Toolrooms mill, spark-erode and measure small blanks and electrodes on shared pallets. Blank widths vary from job to job, and each change with an ordinary vise means finding the work's centre again. These shops need a small self-centering vise that keeps the centre plane in one place for every width.

Most blanks are under 20 mm wide. Some are hollow and must be held from inside. The setter works by hand with ordinary wrenches, places the blank crosswise by eye, and sometimes adds a work stop with an M5 screw at either side. The vise meets coolant, erosion oil and chips, and must stay tight under milling vibration once the wrench is off.

The pallet has four M4 threads, 61 mm apart along the clamping direction and 44 mm across it, and a 20 mm wide key, 4 mm high, along that direction. Other tables use side toe clamps with noses 12 mm high, which press down 9.5 mm above the table.

| Item | Target or limit |
|---|---|
| Volume | 1,500 a year |
| Works cost | 150 euro at most |
| Blank width | 0 to 35 mm |
| Hollow blanks, inside width | 50 to 70 mm |
| Gripping face | at least 50 mm wide, 20 mm high |
| Grip at 15 N m | at least 3.5 kN |
| Centre repeats within | 0.02 mm |
| Lift of the work on clamping | 0.03 mm at most |
| Crosswise placing by eye | within 1 mm |
| Shut to 35 mm | 15 turns at most |
| Footprint, shut | 85 x 65 mm |
| Length, fully open | 105 mm |
| Height | 70 mm |
| Mass | 1.8 kg at most |
| Life | 50,000 clampings |

# The design

**What the clamping force does**

The work is gripped well above any drive that fits under the work, so each jaw tries to tip backwards. That tipping governs grip, lift and life. The hardest ordinary case is a 35 mm blank held 5 mm below the jaw tops at 15 N m. Cutting loads come second.

**Keeping the centre**

With one fixed jaw, the centre would wander by 17.5 mm over the blank range. Both jaws must therefore move equally.

| Choice | Taken | Weighed against it | Why the other loses |
|---|---|---|---|
| Drive | one spindle, left- and right-hand threads | rack and pinion between the jaws, plus a clamping screw | more pieces, and tooth play enters the centre |
| Thread | M16 x 1.5 | Tr16 x 4 | its lead angle is 5.2°; at friction 0.08 the friction angle is 4.7°, so it can unwind |
| Spindle location | fork at the middle | thrust plates at the ends | the jaws pass the base's ends by 1.5 mm at 35 mm opening, and plates would block their feet |
| Guide | T-slot | 60° dovetail | a 2.4 kN upward pull would spread each wall with 4.2 kN |

**Sizing the spindle**

A 12 mm hexagon suits a common socket wrench. The jaws wind on over it, so its corners must pass their threads. Turned to 13.8 mm, they clear the 14.4 mm core of M16 x 1.5. M16 x 2 has a 13.8 mm core and leaves no clearance. A 1 mm pitch would need 17.5 turns for 35 mm; 1.5 mm needs 11.7.

Each thread receives 7.5 N m. With greased friction of 0.12, thrust is 7.5 N m / (7.5 mm x 0.171) = 5.8 kN. The lead angle is 1.8° against a friction angle of 7.9°, so the setting holds at rest; under milling vibration this is still to be tested.

The two thrusts meet as tension in the 9 mm neck: 5,800 / 63.6 = 91 MPa. The fork sees only cutting loads and imbalance. If one jaw bears first with 4 kN, the seat's flank takes 4,000 / (18.8 x 3.15) = 68 MPa on average. Acting 12 mm above the flank's middle, that thrust also tips the support with up to 48 N m. Tightened to 4.5 N m, its two M4 screws hold only about 2 x 5.6 kN x 3.1 mm = 35 N m.

The left-hand thread lies at the drive end, so clockwise closes. A 6 mm key socket sits inside the hexagon, because an open jaw covers the hexagon.

**Holding the jaws down**

The spindle lies 9.5 mm below the rail tops, with its thread 1.5 mm under them. A blank gripped 15.5 mm above the rails therefore has a 25 mm lever. Jaws built up to the 70 mm height limit would raise the pull on the lips by nearly a third, so they stop at 20.5 mm, just enough for the gripping face and its edge chamfer.

The jaws are 26 mm long. When shut, they just uncover the mounting counterbores, which begin 26.5 mm from the centre. Carrying them flush at 35 mm would take an 87 mm base, over the limit. A 75 mm base, ending 3 mm beyond the counterbores, would leave only 19.5 mm of guide there. With jaws 2 mm higher, a merely oiled vise would then grip with 3.4 kN, too little. I make the base and spindle 84 mm long and let the jaws overhang by the rest. They stay flush up to 32 mm, which covers most blanks. At 35 mm, 24 mm of guide remains.

Grip there is 5.8 / (1 + 2 x 0.12 x 25 / 24) = 4.6 kN. The lips are pulled up with 4.6 x 25 / 24 = 4.8 kN, or 2.4 kN a side, and 2.8 kN if the work is held at the very top edge.

The pallet's screw pattern limits the T-slot: at 36 mm wide it leaves 1.75 mm to the screw holes, and 1.35 mm at the wheel reliefs. The channel above is 31 mm wide, so each lip overhangs 2.5 mm. It is 8.5 mm thick, but the mounting counterbores leave only 3.5 mm at its root beside them. About 2 mm of that width bears. If 2.4 kN lands on the first 5 mm, pressure is 240 MPa, repeated 50,000 times. That calls for hardened steel with 0.5 mm root radii, not aluminium. The mass limit allows it: a solid steel block of the vise's outside size weighs 2.2 kg, but the hollows and the open room behind the jaws bring it to 1.6 kg.

**Both ends of travel**

The jaws' feet are recessed round the fork, so the faces meet. At 41 mm opening, a track in each sole meets a stop screw with 6.8 turns of thread still engaged. The screw heads are half sunk, so counterbores take the thrust. Overall length is then 93 mm.

For hollow blanks, the backs of the jaws have steps 5.5 mm high. They measure 42.6 mm across when shut.

**Making 1,500 a year for the money**

Forging dies would have to be paid off over few pieces, and nearly every working face would still need machining. Bar stock suits the cost aim better. It also favours one steel and one jaw shape, which differs only in the hand of its thread.

| Piece | Material | Process | What it asks of the shape |
|---|---|---|---|
| Base | 42CrMo4 | milled in two set-ups, rails hardened, blackened, ground | channel and grooves run right through; wheel reliefs under the lips |
| Jaws, 2 | 42CrMo4 | milled, tapped, engraved, slides and faces hardened, blackened, ground | through thread; rounded reliefs above the flanges |
| Spindle | 42CrMo4, 42 HRC | turned, hexagons milled, sockets broached, hardened, blackened, neck ground | neck gives both threads run-out; pilot hole leaves chip room |
| Centre support | 42CrMo4, 48 HRC | milled from flat bar, hardened, blackened, ground | two parallel faces |
| Support screws, 2 | steel, 12.9 | bought, ISO 4762 M4 x 25 | standard heads |
| Stop screws, 2 | steel, 12.9 | bought, ISO 4762 M4 x 8 | standard heads |

Close fits are kept to where they matter: 0.01 mm under the lips, in the neck and in the seat, and 0.02 mm between the rails. The threads run free, with 0.2 mm off the spindle's pitch diameter.

**Assembly sets the centre**

1. Grease the threads, thrust faces and slides with MoS2 high-pressure grease.
2. Stand the support in its seat, lay the spindle in the fork and fit the support screws.
3. Push both jaws up to their threads and wind them in together. One turn of mismatch would shift the centre by 0.75 mm, so their positions are compared.
4. Shut the jaws and fit the stop screws behind them.
5. Grind the gripping faces and steps equally about the middle of the base, then clean and regrease.

**Check against the brief**

| Target | Verdict |
|---|---|
| Volume | 1,500 a year suits bar work in lots; not shown until the machine hours are worked out |
| Works cost | not costed; bar stock, one steel and one jaw shape serve it, but it must be priced against 150 euro before release |
| Blanks 0 to 35 mm | met: 0 to 41 mm |
| Hollow blanks 50 to 70 mm | missed where the hollow is 55 mm long or less crosswise, since the jaws are 55 mm wide; longer hollows are held from 42.6 to 83.6 mm. Question to the buyer: are any hollows that short, and how long is the shortest? They would need a second pair of jaws with narrower tops, ground on the same base, because this pair must keep its 50 mm gripping face. The width of those tops has to be worked out from the shortest hollow |
| Gripping face 50 x 20 mm | met: 55 x 20.3 mm below the edge chamfer |
| Grip 3.5 kN | met by calculation: 4.6 kN at 35 mm when greased. Merely oiled, at friction 0.15, it is 4.8 / (1 + 2 x 0.15 x 25 / 24) = 3.7 kN. The friction is a guess, so this is to be tested |
| Centre within 0.02 mm | to be tested; fork and seat allow 0.02 mm of float in all |
| Lift 0.03 mm | estimated at 0.03 mm on blanks up to 35 mm, with nothing in hand; to be tested at 20 and 35 mm. On a 75 mm base, jaws 2 mm higher would lift a 20 mm blank by 0.03 mm, with 4.8 kN on the lips, and a 40 mm one by 0.04 mm, with 6.7 kN. Here a 35 mm blank puts 4.8 kN on them. A 40 mm one, beyond the brief, puts 5.3 kN on them and would lift slightly more than 0.03 mm. So would a 35 mm one held at the very top edge, with 5.6 kN. Greased to a friction of 0.08, a 35 mm one would put 7.2 kN on them and lift clearly more than 0.03 mm: stiffer lips have to be worked out |
| Crosswise within 1 mm | to be tested; both jaws have 1 mm scales, but without numbers, and the ticks start 3.9 mm behind the gripping face |
| 15 turns | met: 11.7 |
| Footprint 85 x 65 mm, height 70 mm | met: 84 x 55 mm, 59.5 mm high |
| Length 105 mm, open | met: 93 mm |
| Mass 1.8 kg | met: 1.6 kg |
| Life | to be tested; the lip roots are the critical place, at an estimated 1,000 MPa when gripping from inside with the jaws 40 mm apart. A 75 mm base and jaws 2 mm higher would bring 1,300 MPa, as the pull on the lips would be 7.1 kN instead of 5.6 kN |
| Pallet, toe clamps, M5 stop | met: holes 61 x 44 mm apart, key slot 20 mm wide and 5 mm deep for the 4 mm key, side grooves 12.5 mm high from 9.5 mm up for the 12 mm noses, and M5 jaw threads |

I accept these trade-offs:

- Jaws, spindle and support stay with their base; they are not interchangeable.
- Beyond 20 mm opening, the jaw starts to cover the hexagon, and soon only the key reaches in.
- Nothing is sealed, so cleaning and greasing keep up the grip; how often coolant, erosion oil and chips call for them is to be found by trial.
- The pallet key aligns the vise but does not fix it lengthwise; the setter finds the centre plane once after mounting.

**What stays open**

If one jaw alone takes 4 kN, the support may rock in its seat, as 48 N m exceeds the screws' 35 N m. Below the floor, its foot must reach over 4.3 mm to each side instead of 3.1 mm, since 2 x 5.6 kN x 4.3 mm = 48 N m; this is then to be tested.

The model that follows lacks this foot, the stiffer lips and the second pair of jaws with narrower tops that shorter hollows would need. Its release waits for all three, the costing, the tests of oiled grip and lift and the others named above, and the buyer's answer on hollows.

design.py (build123d, millimetres) builds the pieces and their assembly, and ends with product, the parts list, where each made piece names the folder of its shop programs. Its other words: bodies: what moves as one, the first standing still; joints: a tree, each at 0 in the pose drawn; stops: copies that meet at the end of a range; couples: gears, screws, belts and cables; order: each copy with the way it comes from, and how far; show: about six seconds of the product at work; stands: false if it is held, hung or bolted down; mounted: what a wall, door or bench holds; yearly: how many are made in a year; spec: the ratings, loads, sizes and flows of such a product; aside: pushed off its place meanwhile.

FILE: design.py
"""Self-centering vise: one spindle with a left- and a right-hand thread draws two jaws along a T-slotted base."""
from math import radians, tan

from build123d import *


PLAY = 0.01  # match-ground: each jaw under the lips, and the support in the neck and in its seat
SIDE_PLAY = 0.02  # of a jaw between the rails
GRIND = 0.15  # stock on each ground face
RELIEF_W, RELIEF_DEPTH = 1, 0.4  # run-outs for the grinding wheel
WHEEL_W = 2.5  # wider run-outs, which the wheel's rim enters to grind the lips and their roots
ROOT_R = 0.5  # at the loaded roots of lips, flanges and recesses
BREAK, DEBURR = 0.5, 0.2  # edge chamfers

# Base
LENGTH, WIDTH, HEIGHT, CORNER = 84, 55, 39, 1.5
CHANNEL_W, LIP_Z = 31, 30.5
SLOT_W, LEDGE_Z = 36, 21
FLOOR_W, FLOOR_Z = 30.5, 19
GROOVE_Z, GROOVE_H, GROOVE_DEPTH = 9.5, 12.5, 2  # for toe clamps
KEY_W, KEY_DEPTH = 20, 5  # ISO 286 20 H7, for a locating key
BOLTS_X, BOLTS_Y, BOLT_BORE = 61, 44, 8  # counterbores for ISO 4762 M4
BOLT_BORE_DEPTH, M4_CLEAR = 5, 4.5
M4, M4_PITCH, M4_HEAD, M4_DEPTH, M4_DRILLED = 4, 0.7, 7, 7.6, 9

# Spindle
AXIS_Z, HEX_TURN = 29.5, 10
THREAD = 16
PITCH = 1.5  # M16 x 1.5 locks itself; left-hand at the -x end, where clockwise closes the jaws
THREAD_PLAY = 0.2  # off the spindle's pitch diameter, so that it runs free in two guided jaws
HEX_AF, HEX_L, STUB_D = 12, 6, 13.8  # for an ISO 2725 socket; the same at the far end
LEAD_IN = (THREAD - STUB_D) / 2
SOCKET_AF = 6.08  # ISO 4762, 6.02 to 6.14, for an ISO 2936 key: it still reaches in when an open jaw covers the hexagon
SOCKET_DEPTH, PILOT_D, PILOT_DEPTH = 6, 6.2, 8
NECK_D, NECK_L, NECK_R = 9, 7, 0.5

# Centre support. Its seat fixes the centre: right- and left-hand threads start at the same angle, so the jaws
# run evenly, and their gripping faces and steps are ground last, on the assembled vise
SUPPORT_T, SUPPORT_W, SUPPORT_H = NECK_L - PLAY, 24, 19
SEAT_W, SEAT_DEPTH = SUPPORT_W + 2, 3.5  # a keyseat, ISO 286 7 H7; its flanks run past the support's flats
SEAT_Z = FLOOR_Z - SEAT_DEPTH
FORK_W = 10  # the jaws carry the spindle and the fork takes its thrust
FORK_CHAMFER = 0.3  # clears the neck's fillets wherever the spindle hangs in its threads
SCREW_L, SCREWS_Y = 25, 17

# Stop screws: their heads stand half sunk in the floor, so that the counterbores take the thrust
LIMIT_X, LIMIT_Y, LIMIT_L = 30.5, 11.6, 8
LIMIT_BORE, LIMIT_SUNK = 7.2, 2
LIMITS = [(s * LIMIT_X, s * LIMIT_Y) for s in (-1, 1)]
TAPPED = LIMITS + [(0, s * SCREWS_Y / 2) for s in (-1, 1)]

# Jaws
GAP = 7.2
OPENING = 41  # at the stops; on a 40 mm blank each jaw has 7 turns of thread and 21.5 mm of guide
JAW_L, JAW_H = 26, 20.5
STEP_L, STEP_H, STEP_CHAMFER = 4.7, 5.5, 1
UNDERCUT = 0.2  # in place of a sharp root, so that square-edged work seats on the step
TOP_L, STEP_Z = JAW_L - STEP_L, JAW_H - STEP_H
STEM_W, STEM_H = CHANNEL_W - SIDE_PLAY, HEIGHT - LIP_Z + PLAY
FLANGE_W, FLANGE_H = SLOT_W - 0.2, LIP_Z - LEDGE_Z - 0.5
SOLE_W, FOOT_H = FLOOR_W - 0.5, HEIGHT - FLOOR_Z - 0.3
NUT_X = NECK_L / 2 + 0.5  # the thread begins behind a recess for the support
RECESS_W, RECESS_R = SUPPORT_W + 1, 4.2
ROOT_W = 3  # round-cornered relief over each flange, whose hardened root takes the jaw's lift
TRACK_W, TRACK_X = M4_HEAD + 1, LIMIT_X - (M4_HEAD + OPENING) / 2  # a stop screw's track and its end
BORE_Z = AXIS_Z - HEIGHT
M5, STOP_X, STOP_Z = 5, 5.7, 14  # M5 for a work stop; the same in the far side
M5_PITCH, M5_DEPTH, M5_DRILLED = 0.8, 10, 13
SCALE_W, TICK_PITCH, TICKS_A_SIDE = 13.5, 1, 26
TICK_SHORT, TICK_LONG, LONG_EVERY = 2.5, 3.5, 5
TICK_DEPTH, TICK_ANGLE = 0.2, 60
TICK_W = 2 * TICK_DEPTH * tan(radians(TICK_ANGLE / 2))

STEEL = "alloy steel 42CrMo4"  # bought tempered to 30 HRC
GREASE = "MoS2 high-pressure grease on both threads, the thrust faces and the slides"  # at assembly
UP, DOWN = (Align.CENTER, Align.MIN), (Align.CENTER, Align.MAX)


def make_base():
    with BuildPart() as base:
        with BuildSketch() as plan:
            Rectangle(LENGTH, WIDTH)
            chamfer(plan.vertices(), CORNER)
        extrude(amount=HEIGHT)
        with BuildSketch(Plane.YZ):  # channel with its T-slot
            for width, low, high in (FLOOR_W, FLOOR_Z, LEDGE_Z), (SLOT_W, LEDGE_Z, LIP_Z), (CHANNEL_W, LIP_Z, HEIGHT):
                with Locations((0, low)):
                    Rectangle(width, high - low, align=UP)
        extrude(amount=LENGTH / 2, both=True, mode=Mode.SUBTRACT)
        channel = base.edges().filter_by_position(Axis.Y, -SLOT_W / 2, SLOT_W / 2)
        chamfer(channel.filter_by(Axis.Z) + channel.filter_by(Axis.Y).group_by(Axis.Z)[1], BREAK)
        chamfer([base.edges().sort_by_distance((0, s * CHANNEL_W / 2, LIP_Z))[0] for s in (-1, 1)], DEBURR)
        with BuildSketch(Plane.YZ):  # key slot and clamping grooves
            Rectangle(KEY_W, KEY_DEPTH, align=UP)
            with Locations((0, GROOVE_Z)), GridLocations(WIDTH, 0, 2, 1):
                Rectangle(2 * GROOVE_DEPTH, GROOVE_H, align=UP)
            with Locations((0, LIP_Z)):  # reliefs under the lips
                Rectangle(SLOT_W + 2 * RELIEF_DEPTH, WHEEL_W + ROOT_R - GRIND, align=DOWN)
        extrude(amount=LENGTH / 2, both=True, mode=Mode.SUBTRACT)
        fillet([base.edges().sort_by_distance((0, s * (SLOT_W / 2 + RELIEF_DEPTH), LIP_Z))[0] for s in (-1, 1)], ROOT_R)
        levels = base.edges().group_by(Axis.Z)
        chamfer(levels[0] + levels[-1], BREAK)
        chamfer([base.edges().sort_by_distance((0, s * WIDTH / 2, z))[0]
                 for s in (-1, 1) for z in (GROOVE_Z, GROOVE_Z + GROOVE_H)], DEBURR)
        with Locations((0, 0, HEIGHT)), GridLocations(BOLTS_X, BOLTS_Y, 2, 2):  # mounting holes
            CounterBoreHole(M4_CLEAR / 2, BOLT_BORE / 2, BOLT_BORE_DEPTH)
        mouths = base.edges().filter_by(GeomType.CIRCLE).group_by(Axis.Z)
        chamfer(mouths[0] + mouths[-1], DEBURR)
        with BuildSketch(Plane.XY.offset(SEAT_Z)):  # seat for the support
            SlotOverall(SEAT_W, NECK_L, rotation=90)
        extrude(amount=SEAT_DEPTH, mode=Mode.SUBTRACT)
        with Locations([(x, y, FLOOR_Z) for x, y in LIMITS]):  # for the stop screws' heads and thread run-outs
            CounterBoreHole(M4_CLEAR / 2, LIMIT_BORE / 2, LIMIT_SUNK, SEAT_DEPTH)
        with Locations([(x, y, SEAT_Z) for x, y in TAPPED]):  # threads for stop and support screws
            CounterBoreHole((M4 - M4_PITCH) / 2, M4 / 2, M4_DEPTH, M4_DRILLED)
    return base.part


def make_jaw():
    """Both jaws, alike but for the hand of the thread. The gripping face is x = 0, the shoulders are z = 0."""
    with BuildPart() as jaw:
        with BuildSketch(Plane.XZ) as side:  # head with its step
            Rectangle(JAW_L, STEP_Z, align=Align.MIN)
            Rectangle(TOP_L, JAW_H, align=Align.MIN)
            chamfer(side.vertices().sort_by_distance((JAW_L, STEP_Z))[0], STEP_CHAMFER)
            chamfer(side.vertices().sort_by_distance((TOP_L, JAW_H))[0], BREAK)
            with Locations((TOP_L, STEP_Z)):
                Rectangle(2 * UNDERCUT, RELIEF_W, align=UP, mode=Mode.SUBTRACT)
        extrude(amount=WIDTH / 2, both=True)
        top, back = jaw.faces().sort_by(Axis.Z)[-1], jaw.faces().sort_by(Axis.X)[-1]
        chamfer(top.edges().sort_by(Axis.X)[:-1] + back.edges().filter_by(Axis.Z), DEBURR)
        with BuildSketch(Plane.XY.offset(-STEM_H)):  # flanges of the T-foot, as long as the jaw
            Rectangle(JAW_L, FLANGE_W, align=(Align.MIN, Align.CENTER))
        extrude(amount=-FLANGE_H)
        chamfer(jaw.edges(Select.LAST).group_by(Axis.Z)[-1], DEBURR)
        with BuildSketch(Plane.YZ):  # sole, and stem with its reliefs
            Rectangle(SOLE_W, FOOT_H, align=DOWN)
            Rectangle(STEM_W, STEM_H + FLANGE_H, align=DOWN)
            with Locations((0, -GRIND)), GridLocations(STEM_W, 0, 2, 1):
                Rectangle(2 * RELIEF_DEPTH, RELIEF_W, align=DOWN, mode=Mode.SUBTRACT)
            with Locations((0, (ROOT_W + GRIND) / 2 - STEM_H)), GridLocations(STEM_W, 0, 2, 1):
                SlotOverall(ROOT_W + GRIND, 2 * ROOT_R, rotation=90, mode=Mode.SUBTRACT)
        extrude(amount=JAW_L)
        with BuildSketch(), Locations((NUT_X, 0)):  # recess for the support
            RectangleRounded(JAW_L, RECESS_W, RECESS_R, align=(Align.MAX, Align.CENTER))
        extrude(amount=-FOOT_H, mode=Mode.SUBTRACT)
        fillet(jaw.edges(Select.LAST).group_by(Axis.Z)[-1].sort_by(Axis.X)[-3:], ROOT_R)
        with BuildSketch(Plane.XY.offset(-STEM_H - FLANGE_H)), Locations((TRACK_X + JAW_L, LIMIT_Y)):  # track
            SlotOverall(2 * JAW_L, TRACK_W)
        extrude(amount=-FOOT_H, mode=Mode.SUBTRACT)
        with Locations(Plane((JAW_L, 0, BORE_Z), z_dir=(1, 0, 0))):  # thread for the spindle
            CounterSinkHole(THREAD / 2, THREAD / 2 + BREAK, counter_sink_angle=90)
        chamfer(jaw.edges(Select.LAST).filter_by(GeomType.CIRCLE).sort_by(Axis.X)[0], DEBURR)
        with Locations([Plane((STOP_X, s * WIDTH / 2, STOP_Z), z_dir=(0, s, 0)) for s in (-1, 1)]):
            CounterBoreHole((M5 - M5_PITCH) / 2, M5 / 2, M5_DEPTH, M5_DRILLED)
        marks = range(-TICKS_A_SIDE, TICKS_A_SIDE + 1)
        for row in -1, 1:  # two rows of millimetre ticks
            for length, every in (TICK_SHORT, 1), (TICK_LONG, LONG_EVERY):
                with BuildSketch(Plane.YZ.offset((TOP_L + row * SCALE_W) / 2)):
                    with Locations([(n * TICK_PITCH, JAW_H) for n in marks if n % every == 0]):
                        Polygon((0, -TICK_DEPTH), (TICK_W / 2, 0), (-TICK_W / 2, 0), align=None)
                extrude(amount=-row * length, mode=Mode.SUBTRACT)
    return jaw.part


def make_spindle():
    """Quenched and tempered to 42 HRC, harder than the jaws' threads; the neck and its thrust faces are ground."""
    end = Plane.YZ.offset(LENGTH / 2)
    with BuildPart() as spindle:
        with BuildSketch(Plane.YZ.offset(NECK_L / 2)):  # thread
            Circle(THREAD / 2)
        extrude(amount=(LENGTH - NECK_L) / 2 - HEX_L)
        chamfer(spindle.edges().filter_by(GeomType.CIRCLE), LEAD_IN)
        with BuildSketch(Plane.YZ):  # neck
            Circle(NECK_D / 2)
        extrude(amount=NECK_L / 2)
        fillet(spindle.edges(Select.LAST).sort_by(Axis.X)[-1], NECK_R)
        with BuildSketch(end):  # drive
            Circle(STUB_D / 2)
        extrude(amount=-HEX_L)
        chamfer(spindle.edges().sort_by(Axis.X)[-1], DEBURR)
        with BuildSketch(end):
            Circle(THREAD / 2)
            RegularPolygon(HEX_AF / 2, 6, major_radius=False, mode=Mode.SUBTRACT)
        extrude(amount=-HEX_L, mode=Mode.SUBTRACT)
        with Locations(end):
            CounterSinkHole(PILOT_D / 2, PILOT_D / 2 + DEBURR, PILOT_DEPTH, 90)
        with BuildSketch(end):
            RegularPolygon(SOCKET_AF / 2, 6, major_radius=False)
        extrude(amount=-SOCKET_DEPTH, mode=Mode.SUBTRACT)
        mirror(about=Plane.YZ)
    return spindle.part


def make_centre_support():
    """A hardened fork in the spindle's neck. It stands in the base like a key, ground flat on both faces."""
    with BuildPart() as support:
        with BuildSketch():
            SlotOverall(SUPPORT_W, SUPPORT_T + 2 * GRIND, rotation=90)
        extrude(amount=SUPPORT_H)
        chamfer(support.edges().group_by(Axis.Z)[0], BREAK)
        with BuildSketch(Plane.YZ):  # fork and flats
            Rectangle(SEAT_W, SUPPORT_H, align=UP)
            SlotCenterPoint((0, SUPPORT_H), (0, AXIS_Z - SEAT_Z), FORK_W, mode=Mode.SUBTRACT)
        extrude(amount=SUPPORT_T / 2, both=True, mode=Mode.INTERSECT)
        fork = support.edges().filter_by(lambda edge: abs(edge.center().Y) < THREAD / 2 and edge.center().Z > SEAT_DEPTH)
        chamfer(fork.filter_by(Axis.Z) + fork.filter_by(GeomType.CIRCLE), FORK_CHAMFER)
        with GridLocations(0, SCREWS_Y, 1, 2):
            Hole(M4_CLEAR / 2)
    return support.part


def cap_screw(length, key=3, key_depth=2.2):
    """ISO 4762 M4, class 12.9, plain head: 4.5 N m with removable thread lock."""
    with BuildPart() as screw:
        with BuildSketch():
            Circle(M4 / 2)
        extrude(amount=-length)
        with BuildSketch():
            Circle(M4_HEAD / 2)
        extrude(amount=M4)
        with BuildSketch(Plane.XY.offset(M4)):
            RegularPolygon(key / 2, 6, major_radius=False)
        extrude(amount=-key_depth, mode=Mode.SUBTRACT)
    return screw.part


def make_support_screw():
    return cap_screw(SCREW_L)


def make_stop_screw():
    return cap_screw(LIMIT_L)


if __name__ == "__main__":
    jaw, screw, stop = make_jaw(), make_support_screw(), make_stop_screw()
    assembly = Compound(children=[
        Location() * make_base(),  # Base-1
        Location((-GAP / 2, 0, HEIGHT), (0, 0, 180)) * jaw,  # Left jaw-1
        Location((GAP / 2, 0, HEIGHT)) * jaw,  # Right jaw-1
        Location((0, 0, AXIS_Z), (HEX_TURN, 0, 0)) * make_spindle(),  # Spindle-1
        Location((0, 0, SEAT_Z)) * make_centre_support(),  # Centre support-1
        *[Location((0, s * SCREWS_Y / 2, SEAT_Z + SUPPORT_H)) * screw for s in (-1, 1)],  # Support screw
        *[Location((x, y, FLOOR_Z - LIMIT_SUNK)) * stop for x, y in LIMITS],  # Stop screw
    ])

SHUT, OPEN = -GAP / 2, (OPENING - GAP) / 2  # a jaw's travel, outward
FEED = -PITCH / 360  # of each jaw for a degree of the spindle
NUT = {"male": False, "d": THREAD, "pitch": PITCH, "from": [NUT_X, 0, BORE_Z], "to": [JAW_L, 0, BORE_Z]}
# Every face that is not ground stays black: grooves, chamfers and the jaws' backs as well as the hollows
GROUND = {"material": STEEL, "finish": "#dfe1e3 ground steel", "inside": "blackened steel"}
product = {
    "name": "Self-centering vise",
    "yearly": 1500,
    "pieces": {
        "Base": {"folder": "base", **GROUND},
        "Left jaw": {"folder": "left_jaw", **GROUND, "threads": [{**NUT, "left": True}]},
        "Right jaw": {"folder": "right_jaw", **GROUND, "threads": [NUT]},
        "Spindle": {"folder": "spindle", "material": STEEL, "finish": "#5a5c5f blackened steel", "threads": [
            {"male": True, "d": THREAD, "pitch": PITCH, "left": s < 0,
             "from": [s * NECK_L / 2, 0, 0], "to": [s * (LENGTH / 2 - HEX_L), 0, 0]} for s in (-1, 1)]},
        "Centre support": {"folder": "centre_support", **GROUND},
        "Support screw": {"bought": f"ISO4762 M{M4}x{SCREW_L}"},
        "Stop screw": {"bought": f"ISO4762 M{M4}x{LIMIT_L}"},
    },
    "bodies": {"base": ["Base-1"], "spindle": ["Spindle-1"], "left jaw": ["Left jaw-1"], "right jaw": ["Right jaw-1"]},
    "joints": [
        {"name": "spindle", "type": "hinge", "on": "base", "moves": "spindle", "at": [0, 0, AXIS_Z], "axis": [1, 0, 0],
         "range": [OPEN / FEED, SHUT / FEED]},
        *[{"name": name, "type": "slide", "on": "base", "moves": name, "at": [s * GAP / 2, 0, HEIGHT], "axis": [s, 0, 0],
           "range": [SHUT, OPEN]} for name, s in (("left jaw", -1), ("right jaw", 1))],
    ],
    "couples": [
        {"follows": "left jaw", "drive": "spindle", "ratio": FEED, "between": ["Left jaw-1", "Spindle-1"], "left": True},
        {"follows": "right jaw", "drive": "spindle", "ratio": FEED, "between": ["Right jaw-1", "Spindle-1"]},
    ],
    "stops": [{"joint": "spindle", "at": SHUT / FEED, "between": ["Left jaw-1", "Right jaw-1"]},
              {"joint": "left jaw", "at": OPEN, "between": ["Left jaw-1", "Stop screw-1"]},
              {"joint": "right jaw", "at": OPEN, "between": ["Right jaw-1", "Stop screw-2"]}],
    "order": [
        {"put": ["Base-1"]},
        {"put": ["Centre support-1"], "from": [0, 0, 1], "travel": HEIGHT},
        {"put": ["Spindle-1"], "from": [0, 0, 1], "travel": HEIGHT},
        {"put": ["Support screw-1", "Support screw-2"], "from": [0, 0, 1], "travel": HEIGHT},
        # Both jaws are greased and pushed up to their threads; turning the spindle draws them in together
        {"put": ["Left jaw-1"], "from": [-1, 0, 0], "travel": LENGTH / 2},
        {"put": ["Right jaw-1"], "from": [1, 0, 0], "travel": LENGTH / 2},
        # With the jaws shut, the stop screws go in behind them, and come out again for cleaning
        {"put": ["Stop screw-1", "Stop screw-2"], "from": [0, 0, 1], "travel": HEIGHT + JAW_H,
         "aside": {"Left jaw-1": [-SHUT, 0, 0], "Right jaw-1": [SHUT, 0, 0]}},
    ],
    "show": [
        {"move": {"spindle": OPEN / FEED}, "seconds": 2.5},
        {"move": {"spindle": SHUT / FEED}, "seconds": 3},
        {"move": {"spindle": 0}, "seconds": 1},
    ],
    "stands": False, "mounted": ["Base-1"],
    "spec": {
        "size": [LENGTH, WIDTH, HEIGHT + JAW_H],
        "grams": 1570,
        "mates": [["Left jaw-1", "M5"], ["Right jaw-1", "M5"]],
        "lubricant": GREASE,
        # A hand gives 15 N m through the user's own wrench or key. Greased, with friction of 0.12,
        # the grip is 4.7 kN until the jaws overhang the base, and 4.5 kN on the widest blank
        "work": [{"drive": "spindle", "by": "wrench", "rated": 15000, "out": out, "travel": OPEN - SHUT, "newtons": 4000}
                 for out in ("left jaw", "right jaw")],
        "loads": [{"joint": "spindle", "newton_metres": 15},
                  *[{"on": on, "newtons": 4000, "way": [s, 0, 0], "at": [s * GAP / 2, 0, HEIGHT + STOP_Z]}
                    for on, s in (("Left jaw-1", -1), ("Right jaw-1", 1))]],
    },
}
